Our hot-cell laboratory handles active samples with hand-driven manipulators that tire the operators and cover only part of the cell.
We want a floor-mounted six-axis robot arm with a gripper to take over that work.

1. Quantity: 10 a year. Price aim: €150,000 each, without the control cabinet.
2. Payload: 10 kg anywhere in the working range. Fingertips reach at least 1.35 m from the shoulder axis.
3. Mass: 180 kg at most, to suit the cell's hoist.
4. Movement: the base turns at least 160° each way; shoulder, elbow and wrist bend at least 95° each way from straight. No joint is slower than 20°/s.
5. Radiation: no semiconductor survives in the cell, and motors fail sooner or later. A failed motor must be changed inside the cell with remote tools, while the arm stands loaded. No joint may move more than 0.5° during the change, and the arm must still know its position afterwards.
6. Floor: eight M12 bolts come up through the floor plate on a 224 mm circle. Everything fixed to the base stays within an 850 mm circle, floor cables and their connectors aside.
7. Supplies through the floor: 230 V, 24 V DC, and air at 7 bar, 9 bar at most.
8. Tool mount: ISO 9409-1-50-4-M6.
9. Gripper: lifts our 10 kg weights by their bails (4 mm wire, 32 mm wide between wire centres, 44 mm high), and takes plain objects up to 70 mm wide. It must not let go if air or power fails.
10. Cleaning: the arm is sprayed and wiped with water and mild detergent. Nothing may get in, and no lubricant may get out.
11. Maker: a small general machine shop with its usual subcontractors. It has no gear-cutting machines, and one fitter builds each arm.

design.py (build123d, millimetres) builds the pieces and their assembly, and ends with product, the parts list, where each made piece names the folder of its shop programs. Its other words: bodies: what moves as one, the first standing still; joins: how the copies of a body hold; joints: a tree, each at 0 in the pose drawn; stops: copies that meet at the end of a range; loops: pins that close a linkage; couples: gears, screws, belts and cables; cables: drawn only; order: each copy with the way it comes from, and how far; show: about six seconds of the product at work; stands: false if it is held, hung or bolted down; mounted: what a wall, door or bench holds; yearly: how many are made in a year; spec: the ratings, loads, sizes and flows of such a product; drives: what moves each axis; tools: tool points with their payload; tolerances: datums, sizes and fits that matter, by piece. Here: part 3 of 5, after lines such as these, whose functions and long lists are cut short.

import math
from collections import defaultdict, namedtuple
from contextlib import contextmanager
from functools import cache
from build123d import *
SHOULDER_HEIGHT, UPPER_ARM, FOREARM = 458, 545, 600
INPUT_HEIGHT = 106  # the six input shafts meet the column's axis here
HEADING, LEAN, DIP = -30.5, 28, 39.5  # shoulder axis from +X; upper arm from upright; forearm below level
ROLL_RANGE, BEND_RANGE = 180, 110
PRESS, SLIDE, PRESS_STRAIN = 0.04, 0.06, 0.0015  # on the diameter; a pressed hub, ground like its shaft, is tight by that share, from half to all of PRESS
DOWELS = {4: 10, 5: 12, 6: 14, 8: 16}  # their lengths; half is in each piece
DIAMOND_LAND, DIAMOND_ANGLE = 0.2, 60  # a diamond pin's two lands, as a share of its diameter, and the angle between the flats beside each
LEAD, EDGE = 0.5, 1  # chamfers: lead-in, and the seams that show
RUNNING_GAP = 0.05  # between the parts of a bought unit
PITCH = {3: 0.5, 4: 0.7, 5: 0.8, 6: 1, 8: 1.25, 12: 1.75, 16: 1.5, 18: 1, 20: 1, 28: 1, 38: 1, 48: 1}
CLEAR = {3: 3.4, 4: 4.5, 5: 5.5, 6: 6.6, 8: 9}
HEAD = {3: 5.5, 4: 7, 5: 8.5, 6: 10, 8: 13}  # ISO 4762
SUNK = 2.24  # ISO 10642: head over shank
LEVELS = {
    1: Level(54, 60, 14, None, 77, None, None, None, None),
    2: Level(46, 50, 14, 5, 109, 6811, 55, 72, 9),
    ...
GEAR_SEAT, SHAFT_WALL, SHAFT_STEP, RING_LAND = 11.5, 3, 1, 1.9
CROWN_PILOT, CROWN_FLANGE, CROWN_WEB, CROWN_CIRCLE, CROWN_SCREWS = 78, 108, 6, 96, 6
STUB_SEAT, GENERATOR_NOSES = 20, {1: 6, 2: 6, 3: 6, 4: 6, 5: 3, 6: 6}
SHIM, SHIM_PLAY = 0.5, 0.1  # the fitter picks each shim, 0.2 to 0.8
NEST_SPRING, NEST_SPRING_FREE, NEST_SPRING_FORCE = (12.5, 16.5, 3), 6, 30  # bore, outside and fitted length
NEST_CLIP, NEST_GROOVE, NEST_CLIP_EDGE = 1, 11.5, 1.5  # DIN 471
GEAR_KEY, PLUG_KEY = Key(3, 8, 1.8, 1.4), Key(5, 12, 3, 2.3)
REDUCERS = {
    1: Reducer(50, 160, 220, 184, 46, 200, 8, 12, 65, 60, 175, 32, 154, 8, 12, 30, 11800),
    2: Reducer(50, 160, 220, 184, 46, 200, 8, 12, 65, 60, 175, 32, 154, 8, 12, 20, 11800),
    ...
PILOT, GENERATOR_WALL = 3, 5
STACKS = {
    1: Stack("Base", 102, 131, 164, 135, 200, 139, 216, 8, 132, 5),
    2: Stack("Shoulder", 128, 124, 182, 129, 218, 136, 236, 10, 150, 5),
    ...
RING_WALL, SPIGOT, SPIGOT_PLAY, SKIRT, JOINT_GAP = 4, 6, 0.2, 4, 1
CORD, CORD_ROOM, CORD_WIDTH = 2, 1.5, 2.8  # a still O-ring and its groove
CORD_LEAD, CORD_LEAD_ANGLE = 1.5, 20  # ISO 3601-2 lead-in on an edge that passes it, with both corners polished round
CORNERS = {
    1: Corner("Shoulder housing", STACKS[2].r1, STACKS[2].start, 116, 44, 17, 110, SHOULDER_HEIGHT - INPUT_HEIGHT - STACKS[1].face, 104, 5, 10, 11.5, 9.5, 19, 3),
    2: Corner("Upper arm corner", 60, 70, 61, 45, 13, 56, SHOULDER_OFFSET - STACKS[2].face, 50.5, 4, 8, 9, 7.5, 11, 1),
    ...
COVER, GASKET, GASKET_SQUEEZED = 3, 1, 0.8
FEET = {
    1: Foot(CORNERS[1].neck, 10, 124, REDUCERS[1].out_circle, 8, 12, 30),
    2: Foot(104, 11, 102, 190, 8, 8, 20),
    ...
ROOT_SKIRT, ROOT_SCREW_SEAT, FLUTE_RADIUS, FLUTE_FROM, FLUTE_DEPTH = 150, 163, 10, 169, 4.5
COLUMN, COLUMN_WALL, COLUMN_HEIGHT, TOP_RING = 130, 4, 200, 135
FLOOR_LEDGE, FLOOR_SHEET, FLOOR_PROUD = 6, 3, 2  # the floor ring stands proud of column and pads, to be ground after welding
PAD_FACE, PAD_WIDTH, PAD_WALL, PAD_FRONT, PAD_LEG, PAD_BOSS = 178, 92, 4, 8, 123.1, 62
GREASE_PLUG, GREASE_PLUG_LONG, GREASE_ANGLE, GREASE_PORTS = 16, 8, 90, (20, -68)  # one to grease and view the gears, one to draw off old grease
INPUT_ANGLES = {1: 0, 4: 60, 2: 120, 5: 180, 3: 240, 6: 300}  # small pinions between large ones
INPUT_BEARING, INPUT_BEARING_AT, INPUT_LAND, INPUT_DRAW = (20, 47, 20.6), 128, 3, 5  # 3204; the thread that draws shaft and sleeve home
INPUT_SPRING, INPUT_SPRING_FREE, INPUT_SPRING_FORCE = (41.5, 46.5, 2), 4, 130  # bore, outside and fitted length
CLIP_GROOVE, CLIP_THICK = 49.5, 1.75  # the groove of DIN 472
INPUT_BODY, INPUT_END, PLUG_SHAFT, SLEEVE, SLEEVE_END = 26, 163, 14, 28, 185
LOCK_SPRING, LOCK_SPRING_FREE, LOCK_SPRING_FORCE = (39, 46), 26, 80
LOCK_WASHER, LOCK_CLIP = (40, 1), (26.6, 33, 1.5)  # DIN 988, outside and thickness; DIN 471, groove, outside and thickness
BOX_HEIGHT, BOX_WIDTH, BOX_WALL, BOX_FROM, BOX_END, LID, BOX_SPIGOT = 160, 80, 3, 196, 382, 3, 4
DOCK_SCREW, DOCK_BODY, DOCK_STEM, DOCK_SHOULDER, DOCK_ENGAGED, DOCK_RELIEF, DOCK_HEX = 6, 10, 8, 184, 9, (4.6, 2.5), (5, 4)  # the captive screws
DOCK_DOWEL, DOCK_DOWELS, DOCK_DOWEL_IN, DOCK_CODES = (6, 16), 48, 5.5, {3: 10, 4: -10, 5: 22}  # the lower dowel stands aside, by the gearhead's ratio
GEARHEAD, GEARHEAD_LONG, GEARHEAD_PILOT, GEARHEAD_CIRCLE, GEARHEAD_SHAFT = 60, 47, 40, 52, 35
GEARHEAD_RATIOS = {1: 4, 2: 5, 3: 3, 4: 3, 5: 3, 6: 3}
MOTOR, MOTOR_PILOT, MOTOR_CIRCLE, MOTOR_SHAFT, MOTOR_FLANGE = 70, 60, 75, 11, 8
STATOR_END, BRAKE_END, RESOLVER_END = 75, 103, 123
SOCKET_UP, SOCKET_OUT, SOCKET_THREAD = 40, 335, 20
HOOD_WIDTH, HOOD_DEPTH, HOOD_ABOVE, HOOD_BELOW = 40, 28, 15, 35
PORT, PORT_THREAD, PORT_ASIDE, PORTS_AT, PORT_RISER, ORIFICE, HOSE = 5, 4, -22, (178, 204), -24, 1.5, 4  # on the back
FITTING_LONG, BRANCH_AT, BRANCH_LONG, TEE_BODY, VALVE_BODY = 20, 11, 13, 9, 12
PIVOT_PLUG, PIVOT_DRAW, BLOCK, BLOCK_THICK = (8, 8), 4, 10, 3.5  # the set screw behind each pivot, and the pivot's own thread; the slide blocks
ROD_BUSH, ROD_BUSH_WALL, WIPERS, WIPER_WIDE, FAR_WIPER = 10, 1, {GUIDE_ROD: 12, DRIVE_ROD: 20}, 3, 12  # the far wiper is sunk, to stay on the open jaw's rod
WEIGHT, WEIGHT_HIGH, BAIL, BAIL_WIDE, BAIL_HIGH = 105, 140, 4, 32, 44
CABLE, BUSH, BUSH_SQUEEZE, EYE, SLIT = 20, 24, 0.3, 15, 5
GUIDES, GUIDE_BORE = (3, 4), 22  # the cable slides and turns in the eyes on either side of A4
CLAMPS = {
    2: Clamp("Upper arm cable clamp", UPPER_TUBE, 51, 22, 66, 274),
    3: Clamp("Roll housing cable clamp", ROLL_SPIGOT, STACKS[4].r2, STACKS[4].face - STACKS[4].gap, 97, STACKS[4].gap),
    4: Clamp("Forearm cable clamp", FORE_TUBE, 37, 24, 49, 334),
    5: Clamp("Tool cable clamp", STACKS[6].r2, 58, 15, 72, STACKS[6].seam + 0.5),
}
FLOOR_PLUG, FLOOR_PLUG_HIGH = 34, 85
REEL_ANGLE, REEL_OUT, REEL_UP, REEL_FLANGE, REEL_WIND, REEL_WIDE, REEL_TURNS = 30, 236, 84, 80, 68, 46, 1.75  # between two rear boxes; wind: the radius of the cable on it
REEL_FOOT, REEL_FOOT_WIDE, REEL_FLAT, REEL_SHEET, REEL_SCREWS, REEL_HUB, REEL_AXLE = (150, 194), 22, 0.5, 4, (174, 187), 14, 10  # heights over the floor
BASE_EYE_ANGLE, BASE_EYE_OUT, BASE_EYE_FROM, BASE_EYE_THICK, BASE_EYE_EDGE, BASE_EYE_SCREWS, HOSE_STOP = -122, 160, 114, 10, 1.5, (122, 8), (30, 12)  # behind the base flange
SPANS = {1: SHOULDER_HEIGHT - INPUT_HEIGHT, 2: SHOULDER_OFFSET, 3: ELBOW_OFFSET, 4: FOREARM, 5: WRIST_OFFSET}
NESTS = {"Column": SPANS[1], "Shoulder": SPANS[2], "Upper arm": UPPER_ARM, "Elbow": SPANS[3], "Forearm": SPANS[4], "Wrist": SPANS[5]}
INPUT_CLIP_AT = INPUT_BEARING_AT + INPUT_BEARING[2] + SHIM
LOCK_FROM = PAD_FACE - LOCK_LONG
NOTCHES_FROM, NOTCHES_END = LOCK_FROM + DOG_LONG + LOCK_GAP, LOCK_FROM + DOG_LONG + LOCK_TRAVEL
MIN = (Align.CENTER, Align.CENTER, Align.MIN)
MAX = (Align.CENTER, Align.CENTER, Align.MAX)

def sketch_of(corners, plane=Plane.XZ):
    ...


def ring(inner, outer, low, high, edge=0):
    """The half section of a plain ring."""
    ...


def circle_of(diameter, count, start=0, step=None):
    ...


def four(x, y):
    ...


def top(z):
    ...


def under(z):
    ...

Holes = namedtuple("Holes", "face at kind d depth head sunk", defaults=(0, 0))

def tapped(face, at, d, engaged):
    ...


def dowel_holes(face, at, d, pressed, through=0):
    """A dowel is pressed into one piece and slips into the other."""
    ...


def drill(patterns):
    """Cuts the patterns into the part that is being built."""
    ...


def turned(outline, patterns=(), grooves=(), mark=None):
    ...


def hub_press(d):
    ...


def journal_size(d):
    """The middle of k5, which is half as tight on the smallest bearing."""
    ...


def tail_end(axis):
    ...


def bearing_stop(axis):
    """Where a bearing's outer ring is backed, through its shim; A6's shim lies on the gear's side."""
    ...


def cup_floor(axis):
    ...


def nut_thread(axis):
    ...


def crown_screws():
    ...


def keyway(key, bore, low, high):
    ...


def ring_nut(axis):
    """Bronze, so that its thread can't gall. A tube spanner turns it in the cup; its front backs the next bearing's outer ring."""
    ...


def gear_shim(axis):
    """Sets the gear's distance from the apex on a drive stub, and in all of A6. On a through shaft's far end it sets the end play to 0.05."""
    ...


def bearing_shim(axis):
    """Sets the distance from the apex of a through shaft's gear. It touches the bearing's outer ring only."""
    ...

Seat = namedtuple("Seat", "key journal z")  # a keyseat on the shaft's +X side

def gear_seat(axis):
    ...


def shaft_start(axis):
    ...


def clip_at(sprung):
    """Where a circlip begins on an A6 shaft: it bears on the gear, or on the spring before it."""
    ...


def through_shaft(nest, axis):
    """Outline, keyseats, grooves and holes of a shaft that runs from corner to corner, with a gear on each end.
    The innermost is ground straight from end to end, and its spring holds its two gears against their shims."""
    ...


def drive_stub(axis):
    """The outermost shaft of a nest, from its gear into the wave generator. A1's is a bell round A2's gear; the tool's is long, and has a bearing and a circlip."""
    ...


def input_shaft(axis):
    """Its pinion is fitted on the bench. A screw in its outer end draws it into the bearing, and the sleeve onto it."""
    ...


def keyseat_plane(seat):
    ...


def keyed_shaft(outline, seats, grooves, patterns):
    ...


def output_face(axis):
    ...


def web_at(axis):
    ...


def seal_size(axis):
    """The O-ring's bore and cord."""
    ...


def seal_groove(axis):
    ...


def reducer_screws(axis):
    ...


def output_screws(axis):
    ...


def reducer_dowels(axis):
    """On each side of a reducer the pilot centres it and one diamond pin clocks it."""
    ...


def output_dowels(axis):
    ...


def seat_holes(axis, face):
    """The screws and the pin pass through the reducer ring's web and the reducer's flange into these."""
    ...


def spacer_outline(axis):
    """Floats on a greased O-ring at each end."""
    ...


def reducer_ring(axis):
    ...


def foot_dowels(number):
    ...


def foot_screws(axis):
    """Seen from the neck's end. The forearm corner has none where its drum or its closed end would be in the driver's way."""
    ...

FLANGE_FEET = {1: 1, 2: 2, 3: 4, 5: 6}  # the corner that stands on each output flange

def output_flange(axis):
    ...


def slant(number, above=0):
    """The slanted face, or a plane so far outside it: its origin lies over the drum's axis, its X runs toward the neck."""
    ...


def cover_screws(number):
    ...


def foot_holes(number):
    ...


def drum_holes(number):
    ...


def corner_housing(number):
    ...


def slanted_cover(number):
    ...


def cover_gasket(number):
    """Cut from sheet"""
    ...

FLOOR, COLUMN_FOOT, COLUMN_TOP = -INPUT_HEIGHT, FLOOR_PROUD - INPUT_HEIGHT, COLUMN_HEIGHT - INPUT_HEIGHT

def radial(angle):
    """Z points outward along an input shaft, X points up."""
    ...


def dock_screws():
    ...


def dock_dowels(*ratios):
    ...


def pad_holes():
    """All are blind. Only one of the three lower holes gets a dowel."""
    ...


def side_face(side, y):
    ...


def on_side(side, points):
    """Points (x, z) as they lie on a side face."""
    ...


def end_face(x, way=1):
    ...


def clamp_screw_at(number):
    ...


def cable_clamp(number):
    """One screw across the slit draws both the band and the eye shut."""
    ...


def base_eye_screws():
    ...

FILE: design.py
def make_gear_shim_50():
    return gear_shim(2)


def make_gear_shim_40():
    return gear_shim(3)


def make_gear_shim_30():
    return gear_shim(4)


def make_gear_shim_20():
    return gear_shim(5)


def make_gear_shim_12():
    return gear_shim(6)


def make_bearing_shim_72():
    return bearing_shim(2)


def make_bearing_shim_58():
    return bearing_shim(3)


def make_bearing_shim_47():
    return bearing_shim(4)


def make_bearing_shim_37():
    return bearing_shim(5)


def make_ring_nut_m48():
    return ring_nut(2)


def make_ring_nut_m38():
    return ring_nut(3)


def make_ring_nut_m28():
    return ring_nut(4)


def make_ring_nut_m18():
    return ring_nut(5)


def make_input_shaft_a1():
    return keyed_shaft(*input_shaft(1))


def make_input_shaft_a2():
    return keyed_shaft(*input_shaft(2))


def make_input_shaft_a3():
    return keyed_shaft(*input_shaft(3))


def make_input_shaft_a4():
    return keyed_shaft(*input_shaft(4))


def make_input_shaft_a5():
    return keyed_shaft(*input_shaft(5))


def make_input_shaft_a6():
    return keyed_shaft(*input_shaft(6))


def make_drive_stub_a1():
    return keyed_shaft(*drive_stub(1))


def make_drive_stub_a2():
    return keyed_shaft(*drive_stub(2))


def make_drive_stub_a3():
    return keyed_shaft(*drive_stub(3))


def make_drive_stub_a4():
    return keyed_shaft(*drive_stub(4))


def make_drive_stub_a5():
    return keyed_shaft(*drive_stub(5))


def make_drive_stub_a6():
    return keyed_shaft(*drive_stub(6))


def make_column_shaft_a2():
    return keyed_shaft(*through_shaft("Column", 2))


def make_column_shaft_a3():
    return keyed_shaft(*through_shaft("Column", 3))


def make_column_shaft_a4():
    return keyed_shaft(*through_shaft("Column", 4))


def make_column_shaft_a5():
    return keyed_shaft(*through_shaft("Column", 5))


def make_column_shaft_a6():
    return keyed_shaft(*through_shaft("Column", 6))


def make_shoulder_shaft_a3():
    return keyed_shaft(*through_shaft("Shoulder", 3))


def make_shoulder_shaft_a4():
    return keyed_shaft(*through_shaft("Shoulder", 4))


def make_shoulder_shaft_a5():
    return keyed_shaft(*through_shaft("Shoulder", 5))


def make_shoulder_shaft_a6():
    return keyed_shaft(*through_shaft("Shoulder", 6))


def make_upper_arm_shaft_a3():
    return keyed_shaft(*through_shaft("Upper arm", 3))


def make_upper_arm_shaft_a4():
    return keyed_shaft(*through_shaft("Upper arm", 4))


def make_upper_arm_shaft_a5():
    return keyed_shaft(*through_shaft("Upper arm", 5))


def make_upper_arm_shaft_a6():
    return keyed_shaft(*through_shaft("Upper arm", 6))


def make_elbow_shaft_a4():
    return keyed_shaft(*through_shaft("Elbow", 4))


def make_elbow_shaft_a5():
    return keyed_shaft(*through_shaft("Elbow", 5))


def make_elbow_shaft_a6():
    return keyed_shaft(*through_shaft("Elbow", 6))


def make_forearm_shaft_a5():
    return keyed_shaft(*through_shaft("Forearm", 5))


def make_forearm_shaft_a6():
    return keyed_shaft(*through_shaft("Forearm", 6))


def make_wrist_shaft_a6():
    return keyed_shaft(*through_shaft("Wrist", 6))


def make_base_spacer_ring():
    return turned(spacer_outline(1))


def make_base_reducer_ring():
    return reducer_ring(1)


def make_base_flange():
    return output_flange(1)


def make_shoulder_spacer_ring():
    return turned(spacer_outline(2))


def make_shoulder_reducer_ring():
    return reducer_ring(2)


def make_shoulder_flange():
    return output_flange(2)


def make_elbow_spacer_ring():
    return turned(spacer_outline(3))


def make_elbow_reducer_ring():
    return reducer_ring(3)


def make_elbow_flange():
    return output_flange(3)


def make_forearm_spacer_ring():
    return turned(spacer_outline(4))


def make_forearm_reducer_ring():
    return reducer_ring(4)


def make_wrist_spacer_ring():
    return turned(spacer_outline(5))


def make_wrist_reducer_ring():
    return reducer_ring(5)


def make_wrist_flange():
    return output_flange(5)


def make_tool_reducer_ring():
    return reducer_ring(6)


def make_tool_flange():
    return output_flange(6)


def make_shoulder_housing():
    return corner_housing(1)


def make_shoulder_housing_cover():
    return slanted_cover(1)


def make_shoulder_housing_gasket():
    return cover_gasket(1)


def make_upper_arm_corner():
    return corner_housing(2)


def make_upper_arm_corner_cover():
    return slanted_cover(2)


def make_upper_arm_corner_gasket():
    return cover_gasket(2)


def make_elbow_housing():
    return corner_housing(3)


def make_elbow_housing_cover():
    return slanted_cover(3)


def make_elbow_housing_gasket():
    return cover_gasket(3)


def make_forearm_corner():
    return corner_housing(4)


def make_forearm_corner_cover():
    return slanted_cover(4)


def make_forearm_corner_gasket():
    return cover_gasket(4)


def make_wrist_housing():
    return corner_housing(5)


def make_wrist_housing_cover():
    return slanted_cover(5)


def make_wrist_housing_gasket():
    return cover_gasket(5)


def make_tool_corner():
    return corner_housing(6)


def make_tool_corner_cover():
    return slanted_cover(6)


def make_tool_corner_gasket():
    return cover_gasket(6)


def make_upper_arm_cable_clamp():
    return cable_clamp(2)


def make_roll_housing_cable_clamp():
    return cable_clamp(3)


def make_forearm_cable_clamp():
    return cable_clamp(4)


def make_tool_cable_clamp():
    return cable_clamp(5)


# ================================================================ bought parts
def socket_screw(d, length, sunk=False):
    """ISO 4762, or countersunk ISO 10642."""
    tip = [(0, -length), (d / 2, -length, 0.1 * d)]
    crown = 0 if sunk else d
    with BuildPart() as screw:
        head = [(d / 2, (1 - SUNK) * d / 2), (SUNK * d / 2, 0)] if sunk else [(d / 2, 0), (HEAD[d] / 2, 0), (HEAD[d] / 2, d, 0.08 * d)]
        revolve(sketch_of([*tip, *head, (0, crown)]), Axis.Z)
        with BuildSketch(top(crown)):
            RegularPolygon((0.32 if sunk else 0.4) * d, 6, major_radius=False)
        extrude(amount=-0.5 * d, mode=Mode.SUBTRACT)
    return screw.part


def dowel(d, length):
    return turned(ring(0, d / 2, 0, length, 0.1 * d))


def diamond_pin(d, length, shank):
    """Ordered by its two lengths. The shank is pressed in; the head bears on two lands along Y, and lets its hole stray along X."""
    head, land, slope = (d - SLIDE) / 2, DIAMOND_LAND * d / 2, math.tan(math.radians(DIAMOND_ANGLE / 2))
    waist = land + slope * math.sqrt(head**2 - land**2)
    with BuildPart() as pin:
        revolve(sketch_of([(0, 0), (d / 2, 0, 0.1 * d), (d / 2, shank), (head, shank), (head, length, 0.1 * d), (0, length)]), Axis.Z)
        with BuildSketch(top(shank)):
            Circle(d)
            Polygon((waist, 0), (0, waist / slope), (-waist, 0), (0, -waist / slope), align=None, mode=Mode.SUBTRACT)
        extrude(amount=length - shank, mode=Mode.SUBTRACT)
    return pin.part


def seat_pin(axis):
    """Diameter, length and shank of the pin through a reducer's flange."""
    return REDUCERS[axis].screw, REDUCERS[axis].dowel, seat_holes(axis, Plane.XY)[1].depth


def output_pin(axis):
    """The same for the pin in its output. A1's shank goes on through the flange, into the corner."""
    d, through = REDUCERS[axis].out_screw, STACKS[1].face - output_face(1) if axis == 1 else 0
    return d, DOWELS[d] + through, DOWELS[d] / 2 + through


def pull_dowel(d, length):
    return turned(ring(0, d / 2, 0, length, 0.1 * d), [tapped(top(length), [(0, 0)], PIVOT_DRAW, d)])


def parallel_key(key):
    with BuildPart() as part:
        with BuildSketch():
            SlotOverall(key.length, key.width)
        extrude(amount=key.width)
    return part.part


def bearing_ring(bore, outside, wide, outer):
    """The balls are drawn as a ridge on the inner ring"""
    land = bore / 2 + (RING_LAND if wide < 10 else 4) + (RUNNING_GAP if outer else 0)
    race = [(land, 0), (land, wide / 2 - EDGE), (land + EDGE, wide / 2), (land, wide / 2 + EDGE), (land, wide)]
    seat = (outside if outer else bore) / 2
    return turned([*race, (seat, wide, 0.3), (seat, 0, 0.3)])


def shaft_bearing(axis, outer):
    return bearing_ring(LEVELS[axis].bore, LEVELS[axis].outside, LEVELS[axis].width, outer)


def circlip(bore, outside, thick):
    """An open ring without its lugs or its second turn"""
    with BuildPart() as clip:
        revolve(sketch_of(ring(bore / 2, outside / 2, 0, thick)), Axis.Z, 335)
    return clip.part


def washer(bore, outside, thick):
    return turned(ring(bore / 2, outside / 2, 0, thick))


def wave_spring(bore, outside, long):
    """A plain tube of the fitted length"""
    return washer(bore, outside, long)


def o_ring(bore, cord, stretch=0):
    with BuildPart() as torus:
        Torus((bore + cord) / 2 + stretch, cord / 2)
    return torus.part


def spacer_o_ring(axis):
    return o_ring(2 * (STACKS[axis].r1 - RING_WALL), CORD, -0.3)


def socket_plug(d, long, across):
    with BuildPart() as plug:
        revolve(sketch_of(ring(0, d / 2, -long, 0, LEAD)), Axis.Z)
        with BuildSketch():
            RegularPolygon(across / 2, 6, major_radius=False)
        extrude(amount=-long / 2, mode=Mode.SUBTRACT)
    return plug.part


def reducer_sizes(axis):
    unit = REDUCERS[axis]
    return unit, unit.fixed + unit.moving, LEVELS[axis].journal / 2 + GENERATOR_WALL, unit.size * 25.4 / 20, unit.output / 2, unit.fixed / 2 + 2


def flexspline(axis):
    """The hat-shaped flexspline with the input cover and the crossed roller bearing's outer race."""
    unit, long, shaft, cup, race, middle = reducer_sizes(axis)
    pilot, gap = (unit.pilot - SLIDE) / 2, 0.05
    outline = [(shaft + gap, -PILOT), (pilot, -PILOT, LEAD), (pilot, 0), (unit.flange / 2, 0, LEAD), (unit.flange / 2, unit.fixed, LEAD), (race + gap, unit.fixed), (race + gap, middle + 3),
               (race + gap - 3, middle), (race + gap, middle - 3), (race + gap, 3), (cup + 0.5, 3), (cup + 0.5, long - 6), (cup, long - 6), (cup, 1), (shaft + gap, 1)]
    face = top(unit.fixed)
    return turned(outline, [Holes(face, reducer_screws(axis), "drill", CLEAR[unit.screw], unit.fixed), dowel_holes(face, reducer_dowels(axis), unit.screw, False, unit.fixed)])


def output_thread_depth(axis):
    return min(2.2 * REDUCERS[axis].out_screw + 3, REDUCERS[axis].moving)


def circular_spline(axis):
    """The circular spline with the inner race and the output cover."""
    unit, long, shaft, cup, race, middle = reducer_sizes(axis)
    outline = [(cup + 2, 3.5), (race, 3.5), (race, middle - 3), (race - 3, middle), (race, middle + 3), (race, long, LEAD), (shaft + 0.05, long), (shaft + 0.05, long - 4),
               (cup + 0.6, long - 4), (cup + 0.6, long * 0.6), (cup + 2, long * 0.6)]
    return turned(outline, [Holes(top(long), output_screws(axis), "drill", unit.out_screw, output_thread_depth(axis)), dowel_holes(top(long), output_dowels(axis), unit.out_screw, False)])


def wave_generator(axis):
    """The hollow input shaft with its cam and flexible bearing, bored and keywayed to order."""
    _, long, shaft, cup, _, _ = reducer_sizes(axis)
    bore, cam = (journal_size(LEVELS[axis].journal) - hub_press(LEVELS[axis].journal)) / 2, long * 0.62
    nose = GENERATOR_NOSES[axis]
    with BuildPart() as generator:
        revolve(sketch_of([(bore, -nose, 0.3), (shaft, -nose), (shaft, 1.05), (shaft + 2, 1.05), (shaft + 2, cam), (cup - 0.05, cam), (cup - 0.05, long - 7),
                           (shaft + 2, long - 7), (shaft + 2, long - 4.05), (shaft, long - 4.05), (shaft, long - 1), (bore, long - 1)]), Axis.Z)
        keyway(GEAR_KEY, LEVELS[axis].journal, -nose, STUB_SEAT - nose)
    return generator.part


def motor_screws():
    return circle_of(MOTOR_CIRCLE, 4, 45)


def motor_section(plane):
    with BuildSketch(plane) as section:
        Rectangle(MOTOR, MOTOR)
        with Locations(*four(MOTOR / 2, MOTOR / 2)):
            RectangleRounded(28, 28, 5, mode=Mode.SUBTRACT)
    return section.sketch


def gearhead_case():
    with BuildPart() as case:
        revolve(sketch_of([(0, -PILOT), ((GEARHEAD_PILOT - SLIDE) / 2, -PILOT, LEAD), ((GEARHEAD_PILOT - SLIDE) / 2, 0), (GEARHEAD / 2, 0), (GEARHEAD / 2, GEARHEAD_LONG), (0, GEARHEAD_LONG)]), Axis.Z)
        with BuildSketch(top(GEARHEAD_LONG)):
            RectangleRounded(MOTOR, MOTOR, 4)
        extrude(amount=-12)
        revolve(sketch_of([(0, -PILOT), (8.55, -PILOT), (8.55, 12), (21, 12), (21, 22), (12.05, 22), (12.05, GEARHEAD_LONG - PILOT), (MOTOR_PILOT / 2, GEARHEAD_LONG - PILOT),
                           (MOTOR_PILOT / 2, GEARHEAD_LONG), (0, GEARHEAD_LONG)]), Axis.Z, mode=Mode.SUBTRACT)
        drill([Holes(under(0), circle_of(GEARHEAD_CIRCLE, 4, 45), "drill", 5, 11), Holes(top(GEARHEAD_LONG), motor_screws(), "drill", 5, 12)])
    return case.part


def gearhead_carrier():
    shaft = (PLUG_SHAFT - SLIDE) / 2
    with BuildPart() as carrier:
        revolve(sketch_of([(0, -GEARHEAD_SHAFT), (shaft, -GEARHEAD_SHAFT, EDGE), (shaft, -5), (8.5, -5), (8.5, 12.05), (20.5, 12.05), (20.5, 21.95), (5.05, 21.95), (5.05, 13), (0, 13)]), Axis.Z)
        with BuildSketch(keyseat_plane(Seat(PLUG_KEY, PLUG_SHAFT, -20))):
            SlotOverall(25, PLUG_KEY.width - SLIDE)
        extrude(amount=PLUG_KEY.width)
    return carrier.part


def gearhead_sun():
    """With its clamping hub for the motor's shaft."""
    return turned([(0, 13.05), (5, 13.05), (5, 22.05), (12, 22.05), (12, GEARHEAD_LONG - PILOT), (MOTOR_SHAFT / 2, GEARHEAD_LONG - PILOT, LEAD), (MOTOR_SHAFT / 2, 23.5), (0, 23.5)])


MOTOR_PLUGS = {"power": 48, "resolver": RESOLVER_END - 15}  # where each plug begins along the motor
MOTOR_PLUG_LONG, MOTOR_PLUG_WIDE, MOTOR_PLUG_UP = 15, 18, 44


def motor_plug(which):
    with Locations((MOTOR_PLUG_UP - 5, 0, MOTOR_PLUGS[which])):
        Box(26, MOTOR_PLUG_WIDE, MOTOR_PLUG_LONG, align=MIN)


def servo_stator():
    with BuildPart() as stator:
        with BuildSketch():
            RectangleRounded(MOTOR, MOTOR, 4)
        extrude(amount=MOTOR_FLANGE)
        Cylinder((MOTOR_PILOT - SLIDE) / 2, 2.5, align=MAX)
        extrude(motor_section(top(MOTOR_FLANGE)), STATOR_END - MOTOR_FLANGE)
        motor_plug("power")
        revolve(sketch_of([(0, -3), (6.05, -3), (6.05, 6), (19, 6), (19, STATOR_END - 6), (6.05, STATOR_END - 6), (6.05, STATOR_END), (0, STATOR_END)]), Axis.Z, mode=Mode.SUBTRACT)
        drill([Holes(top(MOTOR_FLANGE), motor_screws(), "drill", CLEAR[5], MOTOR_FLANGE + 3)])
    return stator.part


def servo_brake():
    with BuildPart() as brake:
        extrude(motor_section(top(STATOR_END)), BRAKE_END - STATOR_END)
        revolve(sketch_of([(0, STATOR_END), (24, STATOR_END), (24, STATOR_END + 8), (6.5, STATOR_END + 8), (6.5, BRAKE_END), (0, BRAKE_END)]), Axis.Z, mode=Mode.SUBTRACT)
    return brake.part


def servo_resolver():
    with BuildPart() as resolver:
        revolve(sketch_of([(11, BRAKE_END), (MOTOR_PILOT / 2, BRAKE_END), (MOTOR_PILOT / 2, RESOLVER_END, 2), (0, RESOLVER_END), (0, RESOLVER_END - 3), (11, RESOLVER_END - 3)]), Axis.Z)
        motor_plug("resolver")
    return resolver.part


def servo_rotor():
    """Shaft, magnets, brake disc and the resolver's rotor."""
    return turned([(0, -23), (MOTOR_SHAFT / 2, -23, LEAD), (MOTOR_SHAFT / 2, -2.5), (6, -2.5), (6, 6.05), (9, 6.05), (9, 14), (18.5, 14), (18.5, STATOR_END - 14), (9, STATOR_END - 14), (9, STATOR_END - 6.05),
                   (6, STATOR_END - 6.05), (6, STATOR_END + 3), (23, STATOR_END + 3), (23, STATOR_END + 7.7), (6, STATOR_END + 7.7), (6, BRAKE_END + 2), (10.6, BRAKE_END + 2), (10.6, RESOLVER_END - 5), (0, RESOLVER_END - 5)])


def panel_socket():
    r = SOCKET_THREAD / 2
    return turned([(0, -BOX_WALL - 1.5), (r, -BOX_WALL - 1.5), (r, 0), (r + 3, 0), (r + 3, 2), (r - 1, 2), (r - 1, 12), (0, 12)])


def angled_plug():
    """Its hood hangs down the box's side; a ring nut inside it holds it on the socket."""
    with BuildPart() as plug:
        with Locations(((HOOD_ABOVE - HOOD_BELOW) / 2, 0, 2)):
            Box(HOOD_ABOVE + HOOD_BELOW, HOOD_WIDTH, HOOD_DEPTH, align=MIN)
        chamfer(plug.faces().sort_by(Axis.Z)[-1].edges().sort_by(Axis.X)[-1], 8)
        fillet(plug.edges(), 1.5)
        drill([Holes(under(2), [(0, 0)], "drill", SOCKET_THREAD - 2, 11)])
    return plug.part


def cable_bush(number):
    return turned(ring(CABLE / 2, BUSH / 2 + BUSH_SQUEEZE, 0, CLAMPS[number].wide))


def cable_guide(number):
    return turned(ring(GUIDE_BORE / 2, (BUSH + 2 * PRESS) / 2, 0, CLAMPS[number].wide, 0.4))


def floor_connector():
    return turned([(0, 0), (FLOOR_PLUG / 2, 0, EDGE), (FLOOR_PLUG / 2, FLOOR_PLUG_HIGH, 3), (0, FLOOR_PLUG_HIGH)])


def air_fitting(body):
    """A push-in port in line with the thread, and one to the side on a swivel body of that diameter. A valve's poppet and pilot piston are left out"""
    branch = Plane((0, 0, BRANCH_AT), (0, 1, 0), (1, 0, 0))
    with BuildPart() as fitting:
        revolve(sketch_of([(0, -PORT_THREAD), (PORT / 2, -PORT_THREAD, LEAD), (PORT / 2, 0), (4, 0), (4, 5), (body / 2, 5), (body / 2, FITTING_LONG, LEAD), (0, FITTING_LONG)]), Axis.Z)
        with BuildSketch():
            RegularPolygon(4.05, 6, major_radius=False)
        extrude(amount=5)
        with BuildSketch(branch):
            Circle(4)
        extrude(amount=BRANCH_LONG)
        drill([Holes(face, [(0, 0)], "counterbore", 2, depth, HOSE, 6) for face, depth in ((top(FITTING_LONG), FITTING_LONG + PORT_THREAD), (branch.offset(BRANCH_LONG), BRANCH_LONG - 0.5))])
    return fitting.part


REEL_BACK, REEL_SIDE, REEL_LANE = COLUMN - REEL_FLAT - REEL_OUT, -REEL_WIDE / 2 - 3, (CABLE + 1) / 2  # the foot's back, the arm's inside and the cable's lane, from the drum's middle


def reel_stand():
    """Z is the drum's axis and Y is up: the wall foot, the guide, the arm, and the axle with its two-way swivel."""
    low, high = (z - REEL_UP for z in REEL_FOOT)
    with BuildPart() as stand:
        with Locations((REEL_BACK, low, 0)):
            Box(REEL_SHEET, high - low, REEL_FOOT_WIDE, align=(Align.MIN, Align.MIN, Align.CENTER))
        with BuildSketch(Plane.XZ.offset(-low)):
            Polygon((REEL_BACK, REEL_FOOT_WIDE / 2), (REEL_BACK, -REEL_FOOT_WIDE / 2), *[(-REEL_WIND + way * EYE, z) for way, z in
                    ((-1, REEL_SIDE - REEL_SHEET), (1, REEL_SIDE - REEL_SHEET), (1, REEL_LANE + EYE), (-1, REEL_LANE + EYE))], align=None)
            with Locations((-REEL_WIND, REEL_LANE)):
                Circle(GUIDE_BORE / 2, mode=Mode.SUBTRACT)
        extrude(amount=-3 * REEL_SHEET)
        arm = [(-REEL_WIND + EYE, low), (-REEL_WIND - EYE, low), (-EYE, -EYE - REEL_SHEET), (EYE + REEL_SHEET, -EYE - REEL_SHEET), (EYE + REEL_SHEET, EYE)]
        extrude(sketch_of(arm, top(REEL_SIDE)), REEL_SHEET, dir=(0, 0, -1))
        swivel, side = REEL_SIDE - REEL_SHEET - 4 * HOSE, REEL_WIDE / 2 + RUNNING_GAP
        revolve(sketch_of([(0, swivel), (REEL_HUB, swivel, EDGE), (REEL_HUB, -side), (REEL_AXLE, -side), (REEL_AXLE, side), (REEL_HUB, side), (REEL_HUB, side + 2), (0, side + 2)]), Axis.Z)
        drill([Holes(end_face(REEL_BACK + REEL_SHEET), [(z - REEL_UP, 0) for z in REEL_SCREWS], "drill", CLEAR[5], REEL_SHEET)])
    return stand.part


def reel_drum():
    """Its clock spring lies in the barrel, and is left out"""
    half = [(REEL_AXLE + RUNNING_GAP, REEL_WIDE / 2), (REEL_FLANGE, REEL_WIDE / 2, LEAD), (REEL_FLANGE, 2 * REEL_LANE, LEAD), (REEL_WIND - CABLE / 2, 2 * REEL_LANE)]
    return turned(half + [(r, -z, *edge) for r, z, *edge in half[::-1]])


def rod_bush(d):
    return turned(ring(d / 2, (d + PRESS) / 2 + ROD_BUSH_WALL, 0, ROD_BUSH, 0.3))


def rod_wiper(d):
    """Its lip, at the far end, faces out."""
    r, back = d / 2, WIPERS[d] / 2 + 0.1
    return turned([(back, 0), (back, WIPER_WIDE), (back - 0.8, WIPER_WIDE), (back - 0.8, 1), (r + 0.9, 1), (r + 0.3, WIPER_WIDE), (r - 0.25, WIPER_WIDE - 0.5), (r + 0.4, 0)])


def test_weight():
    with BuildPart() as weight:
        Box(WEIGHT, WEIGHT, WEIGHT_HIGH, align=MIN)
        with BuildLine(Plane.YZ) as bail:
            FilletPolyline(*[(side * BAIL_WIDE / 2, WEIGHT_HIGH + z) for side, z in ((-1, 0), (-1, BAIL_HIGH), (1, BAIL_HIGH), (1, 0))], radius=2 * BAIL)
        with BuildSketch(top(WEIGHT_HIGH)):
            with Locations((0, -BAIL_WIDE / 2)):
                Circle(BAIL / 2)
        sweep(path=bail.line)
    return weight.part


# ================================================================ the arm's lines
UP = Vector(0, 0, 1)
ACROSS = Vector(math.cos(math.radians(HEADING)), math.sin(math.radians(HEADING)), 0)
FORWARD = ACROSS.cross(UP)
UPPER = UP * math.cos(math.radians(LEAN)) + FORWARD * math.sin(math.radians(LEAN))
FORE = FORWARD * math.cos(math.radians(DIP)) - UP * math.sin(math.radians(DIP))
LINES = [UP, -ACROSS, UPPER, ACROSS, FORE, -ACROSS, -UP]  # the nests from corner to corner, and the tool's axis
APEXES = [UP * INPUT_HEIGHT]
for line, span in zip(LINES, NESTS.values()):
    APEXES.append(APEXES[-1] + line * span)
NEST_OF = {1: 0, 2: 1, 3: 3, 4: 4, 5: 5, 6: 6}  # the line that each axis lies on
LINKS = ["pedestal", "shoulder", "upper arm", "elbow", "forearm", "wrist", "tool"]
SHAFT_LINKS = [0, 2, 2, 2, 4, 4]  # the link that each nest's angles are counted from; an inner shaft's bearings sit in the next larger shaft's gears


def frame(origin, z, x):
    return Location(Plane(origin, x, z))


def along(at, z):
    return at * Pos(0, 0, z)


def z_of(at):
    return Plane(at).z_dir


def x_of(at):
    return Plane(at).x_dir


def xyz(vector):
    return [round(v, 4) for v in Vector(vector)]


def point(at, *local):
    return (at * Pos(*local)).position


def fixed_side(axis):
    """A joint's frame on the link before it: Z along the axis, X toward the housing's neck."""
    k = NEST_OF[axis]
    return frame(APEXES[k], LINES[k], -LINES[k - 1] if k else Vector(1, 0, 0))


def moving_side(axis):
    """The same on the link after it, with X along the next corner's drum."""
    k = NEST_OF[axis]
    return frame(APEXES[k], LINES[k], LINES[k + 1] if axis < 6 else ACROSS)


def corner_frame(number):
    return frame(APEXES[number], -LINES[number - 1], LINES[number])


def input_frame(axis):
    return Pos(APEXES[0]) * radial(INPUT_ANGLES[axis]).location


@cache
def shaft_frame(k, axis):
    """A shaft of nest k, turned so that its first gear meshes with the last gear of the shaft before it."""
    if k:
        before, back = x_of(shaft_frame(k - 1, axis)), -LINES[k - 1]
    else:
        before, back = UP, z_of(input_frame(axis))
    tooth = math.degrees(math.atan2(LINES[k].cross(before).dot(back), LINES[k].dot(before)))
    return frame(APEXES[k], LINES[k], back) * Rot(0, 0, 180 / LEVELS[axis].teeth - tooth)


def far_end(k, axis):
    return frame(APEXES[k + 1], -LINES[k], x_of(shaft_frame(k, axis)))


def shaft_body(k, axis):
    return f"{[*NESTS, 'Tool'][k].lower()} shaft A{axis}"


# ================================================================ pieces
# All screws are A4-80; they and the ring nuts go in with thread locker, which also seals the threads that are tapped through.
# The faces of the screwed flanges get anaerobic sealant. Seals are nitrile, to suit the grease.
# The gears carry an adhesive open-gear grease, renewed through the corners' covers and the column's plugs.
STAINLESS, GEAR_STEEL, ALUMINIUM, BRONZE = "stainless steel 304", "stainless steel 420", "aluminium 6061-T6", "phosphor bronze"
NITRILE = "rubber NBR"
POLISHED, SATIN, GREY, PALE, BLACK = "chrome", "stainless steel", "#6b7278 paint", "#d4d7d9 paint", "#25292d plastic"
pieces, places, bodies = {}, defaultdict(list), {link: [] for link in LINKS}
joins, joints, couples, loops, stops, drives, cables, order = [], [], [], [], [], [], [], []
steps, groups = [order], []


def made(name, material=STAINLESS, finish=POLISHED):
    pieces[name] = {"folder": name.lower().replace(" ", "_"), "material": material, "finish": finish}
    return name


def bought(name, what, **words):
    pieces[name] = {"bought": what, **words}
    return name

def thread(face, at, d, depth, male=False, pitch=None):
    return [{"male": male, "d": d, "pitch": pitch or PITCH[d], "from": xyz(face.from_local_coords((x, y, 0))), "to": xyz(face.from_local_coords((x, y, -depth)))} for x, y in at]


def copy(piece, at, body):
    places[piece].append(at)
    name = f"{piece}-{len(places[piece])}"
    bodies.setdefault(body, []).append(name)
    return name


def bring(names, way, travel=300):
    """A step of the assembly: in a straight line, or along a list of moves."""
    how = {"path": [xyz(move) for move in way]} if isinstance(way, list) else {"from": xyz(way), "travel": travel}
    steps[-1].append({"put": names, **how} if steps[-1] else {"put": names})


def fit(piece, at, body, way, travel=300, **joined):
    name = copy(piece, at, body)
    bring([name], way, travel)
    joins.extend([name, other, how] for how, others in joined.items() for other in ([others] if isinstance(others, str) else others))
    return name


@contextmanager
def on_the_bench(way, travel=300):
    """What is fitted within is put together aside, and then brought as one."""
    steps.append([])
    yield
    groups.append(f"group {len(groups) + 1}")
    built = steps.pop()
    steps[-1].append({"group": groups[-1], "steps": built})
    bring(["@" + groups[-1]], way, travel)


def screw_in(at, spots, d, length, body, sunk=False, travel=120, from_the_side=False, entry=None):
    """Screws whose heads bear on the XY plane of that frame. Those round a tube are brought to it from the side; one under a lip comes down at its entry."""
    standard = f"ISO{10642 if sunk else 4762} M{d}x{length}"
    piece = bought(f"{'Countersunk' if sunk else 'Socket'} screw M{d}x{length}", standard, finish=SATIN)
    names = [copy(piece, at * Pos(x, y), body) for x, y in spots]
    if entry:
        bring(names, [z_of(at) * (length + 1), point(at, *entry) - point(at, *spots[0]), z_of(at) * travel])
    elif from_the_side:
        for name, spot in zip(names, spots):
            bring([name], [z_of(at) * (travel + length), (point(at, *spot) - at.position).normalized() * 150])
    else:
        bring(names, z_of(at), travel + length)
    return names


def hinge(name, on, moves, at, axis, **words):
    joints.append({"name": name, "type": "hinge", "on": on, "moves": moves, "at": xyz(at), "axis": xyz(axis), **words})


# ================================================================ shafts, bearings and gears in their places
shafts, near_gears, far_gears = {}, {}, {}


def fit_key(at, seat, body, shaft, way=None):
    size = f"{seat.key.width}x{seat.key.width}x{seat.key.length}"
    piece = bought(f"Key {size}", f"parallel key DIN 6885 A {size}", material=STAINLESS, finish=SATIN)
    return fit(piece, at * keyseat_plane(seat).location, body, way or [x_of(at) * (seat.key.sunk + 0.5), z_of(at) * (-seat.z - 60)], press=shaft)


def hard_pin(d, length):
    return bought(f"Dowel {d}x{length}", f"hardened dowel pin ISO 8734 C1 {d} m6 x {length}", material=GEAR_STEEL, finish=SATIN)


def fit_dowels(at, spots, d, body, into, length=None, deep=None, way=1, travel=60):
    """Pressed so deep into the face that is the XY plane of that frame; by half, unless it says more."""
    length = length or DOWELS[d]
    names = [copy(hard_pin(d, length), at * Pos(x, y, -(deep or length / 2)), body) for x, y in spots]
    bring(names, z_of(at) * way, travel + length)
    joins.extend([name, into, "press"] for name in names)


def fit_diamond_pin(at, spots, size, body, into, way=1):
    """Pressed into the XY plane of that frame, with its head that way along Z and its lands on the bolt circle."""
    (d, length, shank), [(x, y)], out = size, spots, z_of(at) * way
    what = f"hardened diamond locating pin, shank {d} m6 x {shank:g}, head {d - SLIDE:g} x {length - shank:g}"
    piece = bought(f"Diamond pin {d}x{length}", what, material=GEAR_STEEL, finish=SATIN)
    fit(piece, frame(point(at, x, y, -way * shank), out, point(at, x, y) - at.position), body, out, 60 + length, press=into)


def fit_o_ring(name, bore, cord, at, body, way, travel=60):
    return fit(bought(name, f"ORING {bore}x{cord}", material=NITRILE, finish="black rubber"), at, body, way, travel)


def fit_spring(name, what, at, body, way, grams):
    return fit(bought(name, what, material="stainless spring steel 301", finish=SATIN, grams=grams), at, body, way, 60)


def fit_bearing(axis, at, body, outer_body, way=-1, on=None):
    """Its outer ring slides in its seat; its inner ring is pressed on a gear's tail or on the tool's stub, and floats on the other A6 shafts."""
    level = LEVELS[axis]
    what = f"BEARING {level.bearing}" if axis > 4 else f"ball bearing {level.bearing}, {level.bore} x {level.outside} x {level.width}"
    rings = [copy(bought(f"Bearing {level.bearing} {which} ring", what, material="bearing steel 100Cr6", finish=SATIN), along(at, level.hub), owner) for which, owner in (("inner", body), ("outer", outer_body))]
    bring(rings, z_of(at) * way, tail_end(axis) + 60)
    if on:
        joins.append([rings[0], on, "press"])


def fit_shim(axis, at, body, way=None):
    z = LEVELS[axis].hub - SHIM if axis in (1, 6) else tail_end(axis)
    fit(made(f"Gear shim {LEVELS[axis].journal}", finish=SATIN), along(at, z), body, way or -z_of(at), z + 60)


def fit_gear(axis, at, body, way=None, **joined):
    return fit(made(f"Mitre gear {LEVELS[axis].teeth}", GEAR_STEEL, SATIN), at, body, way or -z_of(at), LEVELS[axis].hub + 70, **joined)


def nut_threads(axis, male, face=Plane.XY):
    """The ring nut's thread, or a shaft's, at the end whose apex is that plane's origin."""
    start = shaft_start(axis) if male else bearing_stop(axis + 1)
    return thread(face.offset(cup_floor(axis)), [(0, 0)], nut_thread(axis), cup_floor(axis) - start, male)


def fit_nut(axis, at, body):
    nut = made(f"Ring nut M{nut_thread(axis)}", BRONZE, "bronze")
    pieces[nut]["threads"] = nut_threads(axis, False)
    fit(nut, at, body, -z_of(at), cup_floor(axis) + 60)


def shaft_piece(name, axis, span=None):
    piece = made(name, finish=SATIN)
    if 1 < axis < 6:
        pieces[piece]["threads"] = nut_threads(axis, True) + (nut_threads(axis, True, under(span)) if span else [])
    return piece


def fit_first_gear(axis, at, body, shaft):
    """On an input shaft or a drive stub, where a gear needs no bearing of its own: A1's crown is screwed on, A6's pinion is keyed and pressed, the others are keyed and clamped."""
    if axis > 1:
        fit_key(at, gear_seat(axis), body, shaft)
    gear = fit_gear(axis, at, body, **({"press": shaft} if axis == 6 else {}))
    if axis == 1:
        screw_in(at * under(LEVELS[1].hub - SHIM - CROWN_WEB).location, crown_screws(), 5, 2 * CROWN_WEB, body)
    elif axis < 6:
        fit_nut(axis, at, body)
    return gear


def fit_clip(at, body, shaft, sprung, way=None):
    """Closes a nest's end. With it and the ring nuts off, gears, shims and bearings are drawn out by hand."""
    way, (bore, outside, long) = way or -z_of(at), NEST_SPRING
    if sprung:
        what = f"crest-to-crest wave spring with shim ends, {bore} x {outside}, {NEST_SPRING_FREE} free, {NEST_SPRING_FORCE} N at {long}"
        fit_spring("Nest spring", what, along(at, clip_at(True) + NEST_CLIP), body, way, 1)
    clip = bought("Nest circlip", f"circlip DIN 471 {LEVELS[6].journal} x {NEST_CLIP}", material="spring steel", finish=SATIN, flexible=True)
    fit(clip, along(at, clip_at(sprung)), body, way, 60, snap=shaft)


def dress_end(k, first, ends, gears, seat_body):
    """One end of each shaft, from the outermost inward: shims, key, the gear with its bearing, and the nut. Each gear is the next bearing's seat."""
    far, nest = ends is far_end, list(NESTS)[k]
    for axis in range(first, 7):
        at, body, level = ends(k, axis), shaft_body(k, axis), LEVELS[axis]
        if not far:
            shafts[k, axis] = fit(shaft_piece(f"{nest} shaft A{axis}", axis, NESTS[nest]), at, body, -LINES[k], NESTS[nest] + 60)
            hinge(body, LINKS[SHAFT_LINKS[k]], body, point(at, 0, 0, level.hub + level.width / 2), LINES[k])
        if axis == 6:
            fit_bearing(6, at, body, seat_body)
        else:
            fit(made(f"Bearing shim {level.outside}", finish=SATIN), along(at, tail_end(axis)), seat_body, -z_of(at), tail_end(axis) + 60)
        if far or axis == 6:
            fit_shim(axis, at, body)
        fit_key(at, gear_seat(axis), body, shafts[k, axis])
        if axis == 6:
            gears[k, 6] = fit_gear(6, at, body)
        else:
            with on_the_bench(-z_of(at), tail_end(axis) + 60):
                gears[k, axis] = fit_gear(axis, at, body)
                fit_bearing(axis, at, body, seat_body, 1, gears[k, axis])
            fit_nut(axis, at, body)
        seat_body = body
    fit_clip(at, body, shafts[k, 6], far)


# ================================================================ joints
# Rated and peak torque at the joint are the lesser of the reducer's rating and 1.4 or 3 N m through the gearing at 65%.
# Each controller's current limit is set to that peak; the keys in the shafts are sized for it, and the flanges' screws carry it by friction.
# A2's peak is capped at 1000, below its reducer's 1534, to leave its flange's screws a margin of 1.7.
RATINGS = {1: (580, 1250, 25), 2: (611, 1000, 25), 3: (382, 841, 30), 4: (87, 204, 60), 5: (87, 204, 60), 6: (31, 70, 90)}
BENT = {2: LEAN, 3: LEAN - 90 - DIP, 5: 90 - DIP}  # how far each bending axis stands from straight, against its own sense
ROLL_MIDDLE = {1: 0, 4: 150, 6: -90}


def fit_reducer(axis):
    """The unit with its drive stub. Its flexspline stands still, so the output turns once for ratio + 1 turns."""
    k, stack, unit = NEST_OF[axis], STACKS[axis], REDUCERS[axis]
    what, at, body = f"hollow-shaft strain wave reducer, size {unit.size}, {unit.ratio}:1, with crossed roller bearing", shaft_frame(k, axis), shaft_body(k, axis)
    tapped_holes = thread(top(unit.fixed + unit.moving), output_screws(axis), unit.out_screw, output_thread_depth(axis))
    parts = [copy(bought(f"{stack.name} {part}", what, material="alloy steel 42CrMo4", finish=SATIN, grams=round(unit.grams * share), **words), along(place, stack.seat), owner)
             for part, share, place, owner, words in (("flexspline", 0.45, fixed_side(axis), LINKS[axis - 1], {}), ("circular spline", 0.38, moving_side(axis), LINKS[axis], {"threads": tapped_holes}),
                                                      ("wave generator", 0.17, at, body, {}))]
    bring(parts, LINES[k])
    with on_the_bench(-LINES[k]):
        shafts[k, axis] = fit(shaft_piece(f"Drive stub A{axis}", axis), at, body, UP, press=parts[2])
        fit_key(at, drive_stub(axis)[1][-1], body, shafts[k, axis], x_of(at))
        if axis == 6:  # the reducer alone locates the stub; this bearing's outer ring floats in the corner
            fit_bearing(6, at, body, LINKS[5], on=shafts[k, 6])
    if axis < 6:
        fit_shim(axis, at, body)
        near_gears[k, axis] = fit_first_gear(axis, at, body, shafts[k, axis])
        dress_end(k, axis + 1, shaft_frame, near_gears, body)
    turn = [BENT[axis] - BEND_RANGE, BENT[axis] + BEND_RANGE] if axis in BENT else [ROLL_MIDDLE[axis] - ROLL_RANGE, ROLL_MIDDLE[axis] + ROLL_RANGE]
    hinge(f"A{axis}", LINKS[axis - 1], LINKS[axis], point(at, 0, 0, stack.seat + unit.fixed / 2), LINES[k], range=turn)
    hinge(body, LINKS[axis - 1], body, point(at, 0, 0, stack.seat), LINES[k])
    couples.append({"follows": body, "drive": f"A{axis}", "ratio": unit.ratio + 1, "between": [parts[2], parts[1]], "unit": True})


def fit_clamp(number, at, body, way, on):
    return fit(made(CLAMPS[number].name, ALUMINIUM, PALE), along(at, CLAMPS[number].at), body, way, clamp=on)


def close_clamp(number, name, body, way):
    """Bush and screw. On a tube they go in after the last weld, for which the band is slid to the far end."""
    at, wide = CLAMP_FRAMES[number], CLAMPS[number].wide
    if number in GUIDES:
        bush = bought(f"Cable guide {wide}", f"plastic sleeve bearing {GUIDE_BORE} x {BUSH}, cut to {wide}", material="PA6", finish=BLACK)
    else:
        bush = bought(f"Cable bush {wide}", f"slit rubber grommet sleeve {CABLE} x {BUSH} x {wide}", material="rubber EPDM", finish="black rubber")
    fit(bush, at * Pos(CLAMPS[number].eye, 0, CLAMPS[number].at), body, way, 60, press=name)
    x, z = clamp_screw_at(number)
    screw_in(along(at, CLAMPS[number].at) * side_face(1, 7).location, on_side(1, [(x, z)]), 4, 16, body)


CLAMP_FRAMES = {2: frame(APEXES[2], UPPER, ACROSS), 3: frame(APEXES[4], FORE, ACROSS), 4: frame(APEXES[4], FORE, -ACROSS), 5: frame(APEXES[6], -UP, -ACROSS)}


def fit_rings(axis):
    """Spacer ring, reducer ring, seal and output flange."""
    stack, unit, at, link, way = STACKS[axis], REDUCERS[axis], fixed_side(axis), LINKS[axis - 1], LINES[NEST_OF[axis]]
    far, cord = 120 + SPANS.get(axis, 200) - stack.start, (f"{stack.name} O-ring", 2 * (stack.r1 - RING_WALL), CORD)
    if axis < 6:
        fit_o_ring(*cord, along(at, stack.start + CORD_LEAD + CORD_WIDTH / 2), link, way, far)
        fit(made(f"{stack.name} spacer ring"), at, link, way, far)
    fit_o_ring(*cord, along(at, stack.seam - 0.1 - CORD_LEAD - CORD_WIDTH / 2), link, way, far)
    carrier = fit(made(f"{stack.name} reducer ring"), at, link, way, far)
    screw_in(along(at, web_at(axis) + stack.web), reducer_screws(axis), unit.screw, unit.long, link, travel=far)
    if axis in (4, 6):
        close_clamp(axis - 1, fit_clamp(axis - 1, CLAMP_FRAMES[axis - 1], link, way, carrier), link, way)
    if axis == 4:
        return None
    fit_seal(axis, link, way, far)
    out, moved = moving_side(axis), LINKS[axis]
    with on_the_bench(way, far):
        flange = fit(made(f"{stack.name} flange"), out, moved, way)
        fit_diamond_pin(along(out, output_face(axis)), output_dowels(axis), output_pin(axis), moved, flange, -1)
        if 1 < axis < 6:
            fit_dowels(along(out, stack.face), foot_dowels(FLANGE_FEET[axis]), FEET[FLANGE_FEET[axis]].screw, moved, flange)
    if axis > 1:
        screw_in(along(out, stack.face), output_screws(axis), unit.out_screw, unit.out_long, moved, sunk=True)
    if axis < 6:
        dress_end(NEST_OF[axis], axis + 1, far_end, far_gears, moved)
    return flange


def fit_seal(axis, body, way, travel):
    fit_o_ring(f"{STACKS[axis].name} joint O-ring", *seal_size(axis), along(fixed_side(axis), seal_groove(axis).middle), body, way, travel)


def fit_joint(axis, housing):
    fit_diamond_pin(along(fixed_side(axis), STACKS[axis].seat), reducer_dowels(axis), seat_pin(axis), LINKS[axis - 1], housing)
    with on_the_bench(LINES[NEST_OF[axis]], 300):
        fit_reducer(axis)
    return fit_rings(axis)


CORNER_LINKS = {1: 1, 2: 2, 3: 2, 4: 3, 5: 4, 6: 5}


def fit_corner(number):
    """With the dowels for a link tube's flange, and for the roll housing."""
    at, link, way = corner_frame(number), LINKS[CORNER_LINKS[number]], LINES[number - 1]
    if number in (1, 4):
        return fit(made(CORNERS[number].name), at, link, way)
    with on_the_bench(way):
        housing = fit(made(CORNERS[number].name), at, link, way)
        dowels = (drum_holes(number) if number in (2, 6) else foot_holes(number))[1]
        fit_dowels(at * dowels.face.location, dowels.at, round(dowels.d), link, housing)
    return housing


def screw_foot(number):
    corner, foot = CORNERS[number], FEET[number]
    seat = top(corner.stem + foot.thick) if number in (3, 5) else under(corner.stem - foot.thick)
    at, spots, link = corner_frame(number) * seat.location, foot_screws(number), LINKS[CORNER_LINKS[number]]
    if number == 4:  # the first of each row lies under the cover's lip, where only the driver passes
        for k in (foot.count // 2, 0):
            screw_in(at, [spots.pop(k)], foot.screw, foot.long, link, travel=300, entry=spots[k])
    screw_in(at, spots, foot.screw, foot.long, link, travel=30 if number in (3, 5) else 300, from_the_side=number in (3, 5))


def close_corner(number):
    corner, at, link = CORNERS[number], corner_frame(number) * slant(number).location, LINKS[CORNER_LINKS[number]]
    fit(made(f"{corner.name} gasket", NITRILE, "black rubber"), at, link, z_of(at), 80)
    fit(made(f"{corner.name} cover"), along(at, GASKET_SQUEEZED), link, z_of(at), 80)
    screw_in(along(at, GASKET_SQUEEZED + COVER), cover_screws(number), corner.screw, corner.long, link, travel=40)


# ---------------------------------------------------------------- pedestal: TIG-welded and machined
# Each input shaft has its pinion fitted on the bench. A1's to A5's are lowered through the top ring; A6's passes through its pad.
# A screw in the shaft's end draws it into its bearing, so nothing is pressed inside the column.
CENTRE = Pos(APEXES[0])
column = fit(made("Column"), CENTRE, "pedestal", UP)
floor_ring = fit(made("Floor ring", finish=SATIN), CENTRE, "pedestal", UP, weld=column)
fit(made("Floor sheet", finish=SATIN), along(CENTRE, FLOOR + FLOOR_LEDGE), "pedestal", UP, weld=floor_ring)
pads = {axis: fit(made("Pad"), input_frame(axis), "pedestal", z_of(input_frame(axis)), weld=column) for axis in LEVELS}
pieces["Pad"]["threads"] = thread(top(PAD_FACE), dock_screws(), DOCK_SCREW, pad_holes()[0].depth)
top_ring = fit(made("Top ring"), CENTRE, "pedestal", UP, weld=column)
grease_plug = bought("Grease plug", f"screw plug DIN 906 M{GREASE_PLUG} x {PITCH[GREASE_PLUG]}", material=STAINLESS, finish=SATIN,
                     threads=thread(top(0), [(0, 0)], GREASE_PLUG, GREASE_PLUG_LONG, True))
for z in GREASE_PORTS:
    fit(grease_plug, CENTRE * radial(GREASE_ANGLE).location * Pos(z, 0, COLUMN + 1), "pedestal", radial(GREASE_ANGLE).z_dir, 80)

pinions = {}


def input_path(axis, out, aside):
    """From its place outward, past the larger pinions."""
    if axis == 6:
        return [out * 25, aside * 6, out * 38, aside * -6, out * 150]
    return [out * -41, UP * 80 + aside * (5 if axis == 5 else 0), out * (-34 if axis == 5 else -31), UP * 200]


def fit_input_bearing(at, body):
    what = "double-row angular contact ball bearing 3204-2RS, {} x {} x {}".format(*INPUT_BEARING)
    rings = [copy(bought(f"Bearing 3204 {which} ring", what, material="bearing steel 100Cr6", finish=SATIN, grams=grams), along(at, INPUT_BEARING_AT), owner)
             for which, owner, grams in (("inner", body, 60), ("outer", "pedestal", 100))]
    bring(rings, z_of(at))
    return rings[0]


for axis in LEVELS:
    at, body = input_frame(axis), f"input A{axis}"
    out, (_, outside, wide) = z_of(at), INPUT_BEARING
    what = f"bearing preload wave washer, {INPUT_SPRING[0]} x {INPUT_SPRING[1]}, {INPUT_SPRING_FREE} free, {INPUT_SPRING_FORCE} N at {INPUT_SPRING[2]}"
    fit_spring("Input spring", what, along(at, INPUT_BEARING_AT - INPUT_SPRING[2]), "pedestal", out, 2)
    inner_ring = fit_input_bearing(at, body) if axis < 6 else None
    with on_the_bench(input_path(axis, out, UP.cross(out))):
        shaft = fit(shaft_piece(f"Input shaft A{axis}", axis), at, body, UP)
        pinions[axis] = fit_first_gear(axis, at, body, shaft)
        fit_key(at, input_shaft(axis)[1][-1], body, shaft, x_of(at))
    joins.append([shaft, inner_ring or fit_input_bearing(at, body), "press"])
    fit(made("Input shim", finish=SATIN), along(at, INPUT_BEARING_AT + wide), "pedestal", out)
    clip = bought("Retaining ring", f"spiral retaining ring for the groove of DIN 472 {outside} x {CLIP_THICK}", material="spring steel", finish=SATIN, flexible=True)
    fit(clip, along(at, INPUT_CLIP_AT), "pedestal", out, snap=pads[axis])
    sleeve = fit(made("Coupling sleeve", finish=SATIN), at, body, out, press=shaft)
    room = LOCK_FROM - INPUT_CLIP_AT - CLIP_THICK
    what = f"crest-to-crest wave spring with shim ends, {LOCK_SPRING[0]} x {LOCK_SPRING[1]}, {LOCK_SPRING_FREE} free, {LOCK_SPRING_FORCE} N at {room:.0f}"
    fit_spring("Lock spring", what, along(at, INPUT_CLIP_AT + CLIP_THICK), "pedestal", out, 8)
    fit(made("Lock ring", BRONZE, "bronze"), at, "pedestal", out)
    fit(bought("Lock washer", f"shim ring DIN 988 {SLEEVE} x {LOCK_WASHER[0]} x {LOCK_WASHER[1]}", material=STAINLESS, finish=SATIN), along(at, NOTCHES_END), body, out)
    clip = bought("Lock circlip", f"circlip DIN 471 {SLEEVE} x {LOCK_CLIP[2]}", material="spring steel", finish=SATIN, flexible=True)
    fit(clip, along(at, NOTCHES_END + LOCK_WASHER[1]), body, out, 60, snap=sleeve)
    hinge(body, "pedestal", body, point(at, 0, 0, INPUT_BEARING_AT + wide / 2), -out)
    bring([copy(bought("Dowel 6x16", "ISO2338 6x16", finish=SATIN), at * Pos(x, y, PAD_FACE - DOCK_DOWEL_IN), "pedestal") for x, y in dock_dowels(GEARHEAD_RATIOS[axis])], out)
    joins.extend([name, pads[axis], "press"] for name in order[-1]["put"])

# ---------------------------------------------------------------- base, shoulder and upper arm
fit_joint(1, top_ring)
BASE_EYE = along(moving_side(1), STACKS[1].face) * Rot(0, 0, BASE_EYE_ANGLE)
fit(made("Base cable eye", ALUMINIUM, "dark grey anodised aluminium"), BASE_EYE, "shoulder", UP)
screw_in(along(BASE_EYE, BASE_EYE_THICK), base_eye_screws(), 5, 16, "shoulder")
housing = fit_corner(1)
screw_foot(1)
fit_joint(2, housing)
close_corner(1)
fit_corner(2)
screw_foot(2)
lower, upper = frame(APEXES[2], UPPER, ACROSS), corner_frame(3)
with on_the_bench(UPPER):
    lower_flange = fit(made("Upper arm lower flange"), lower, "upper arm", UPPER)
    tube = fit(made("Upper arm tube"), lower, "upper arm", UPPER, weld=lower_flange)
    band = fit_clamp(2, CLAMP_FRAMES[2], "upper arm", UPPER, tube)
    fit(made("Upper arm top flange"), upper, "upper arm", UPPER, weld=tube)
    close_clamp(2, band, "upper arm", UPPER)
    dress_end(2, 3, shaft_frame, near_gears, "upper arm")
    dress_end(2, 3, far_end, far_gears, "upper arm")
screw_in(along(lower, CORNERS[2].reach + FEET[3].thick), foot_screws(3), FEET[3].screw, FEET[3].long, "upper arm", travel=70, from_the_side=True)
close_corner(2)

# ---------------------------------------------------------------- elbow and forearm
housing = fit_corner(3)
screw_foot(3)
fit_joint(3, housing)
close_corner(3)
housing = fit_corner(4)
screw_foot(4)
fit_joint(4, housing)
close_corner(4)
with on_the_bench(FORE, FOREARM):
    root = fit(made("Forearm root"), moving_side(4), "forearm", FORE)
    tube = fit(made("Forearm tube"), moving_side(4), "forearm", FORE, weld=root)
    band = fit_clamp(4, CLAMP_FRAMES[4], "forearm", FORE, tube)
    fit(made("Forearm collar"), corner_frame(5), "forearm", FORE, weld=tube)
    close_clamp(4, band, "forearm", FORE)
    fit_seal(4, "forearm", -FORE, 60)
    fit_diamond_pin(along(moving_side(4), output_face(4)), output_dowels(4), output_pin(4), "forearm", root, -1)
screw_in(along(moving_side(4), ROOT_SCREW_SEAT), output_screws(4), REDUCERS[4].out_screw, REDUCERS[4].out_long, "forearm", travel=50, from_the_side=True)
dress_end(4, 5, far_end, far_gears, "forearm")

# ---------------------------------------------------------------- wrist and tool roll
housing = fit_corner(5)
screw_foot(5)
fit_joint(5, housing)
close_corner(5)
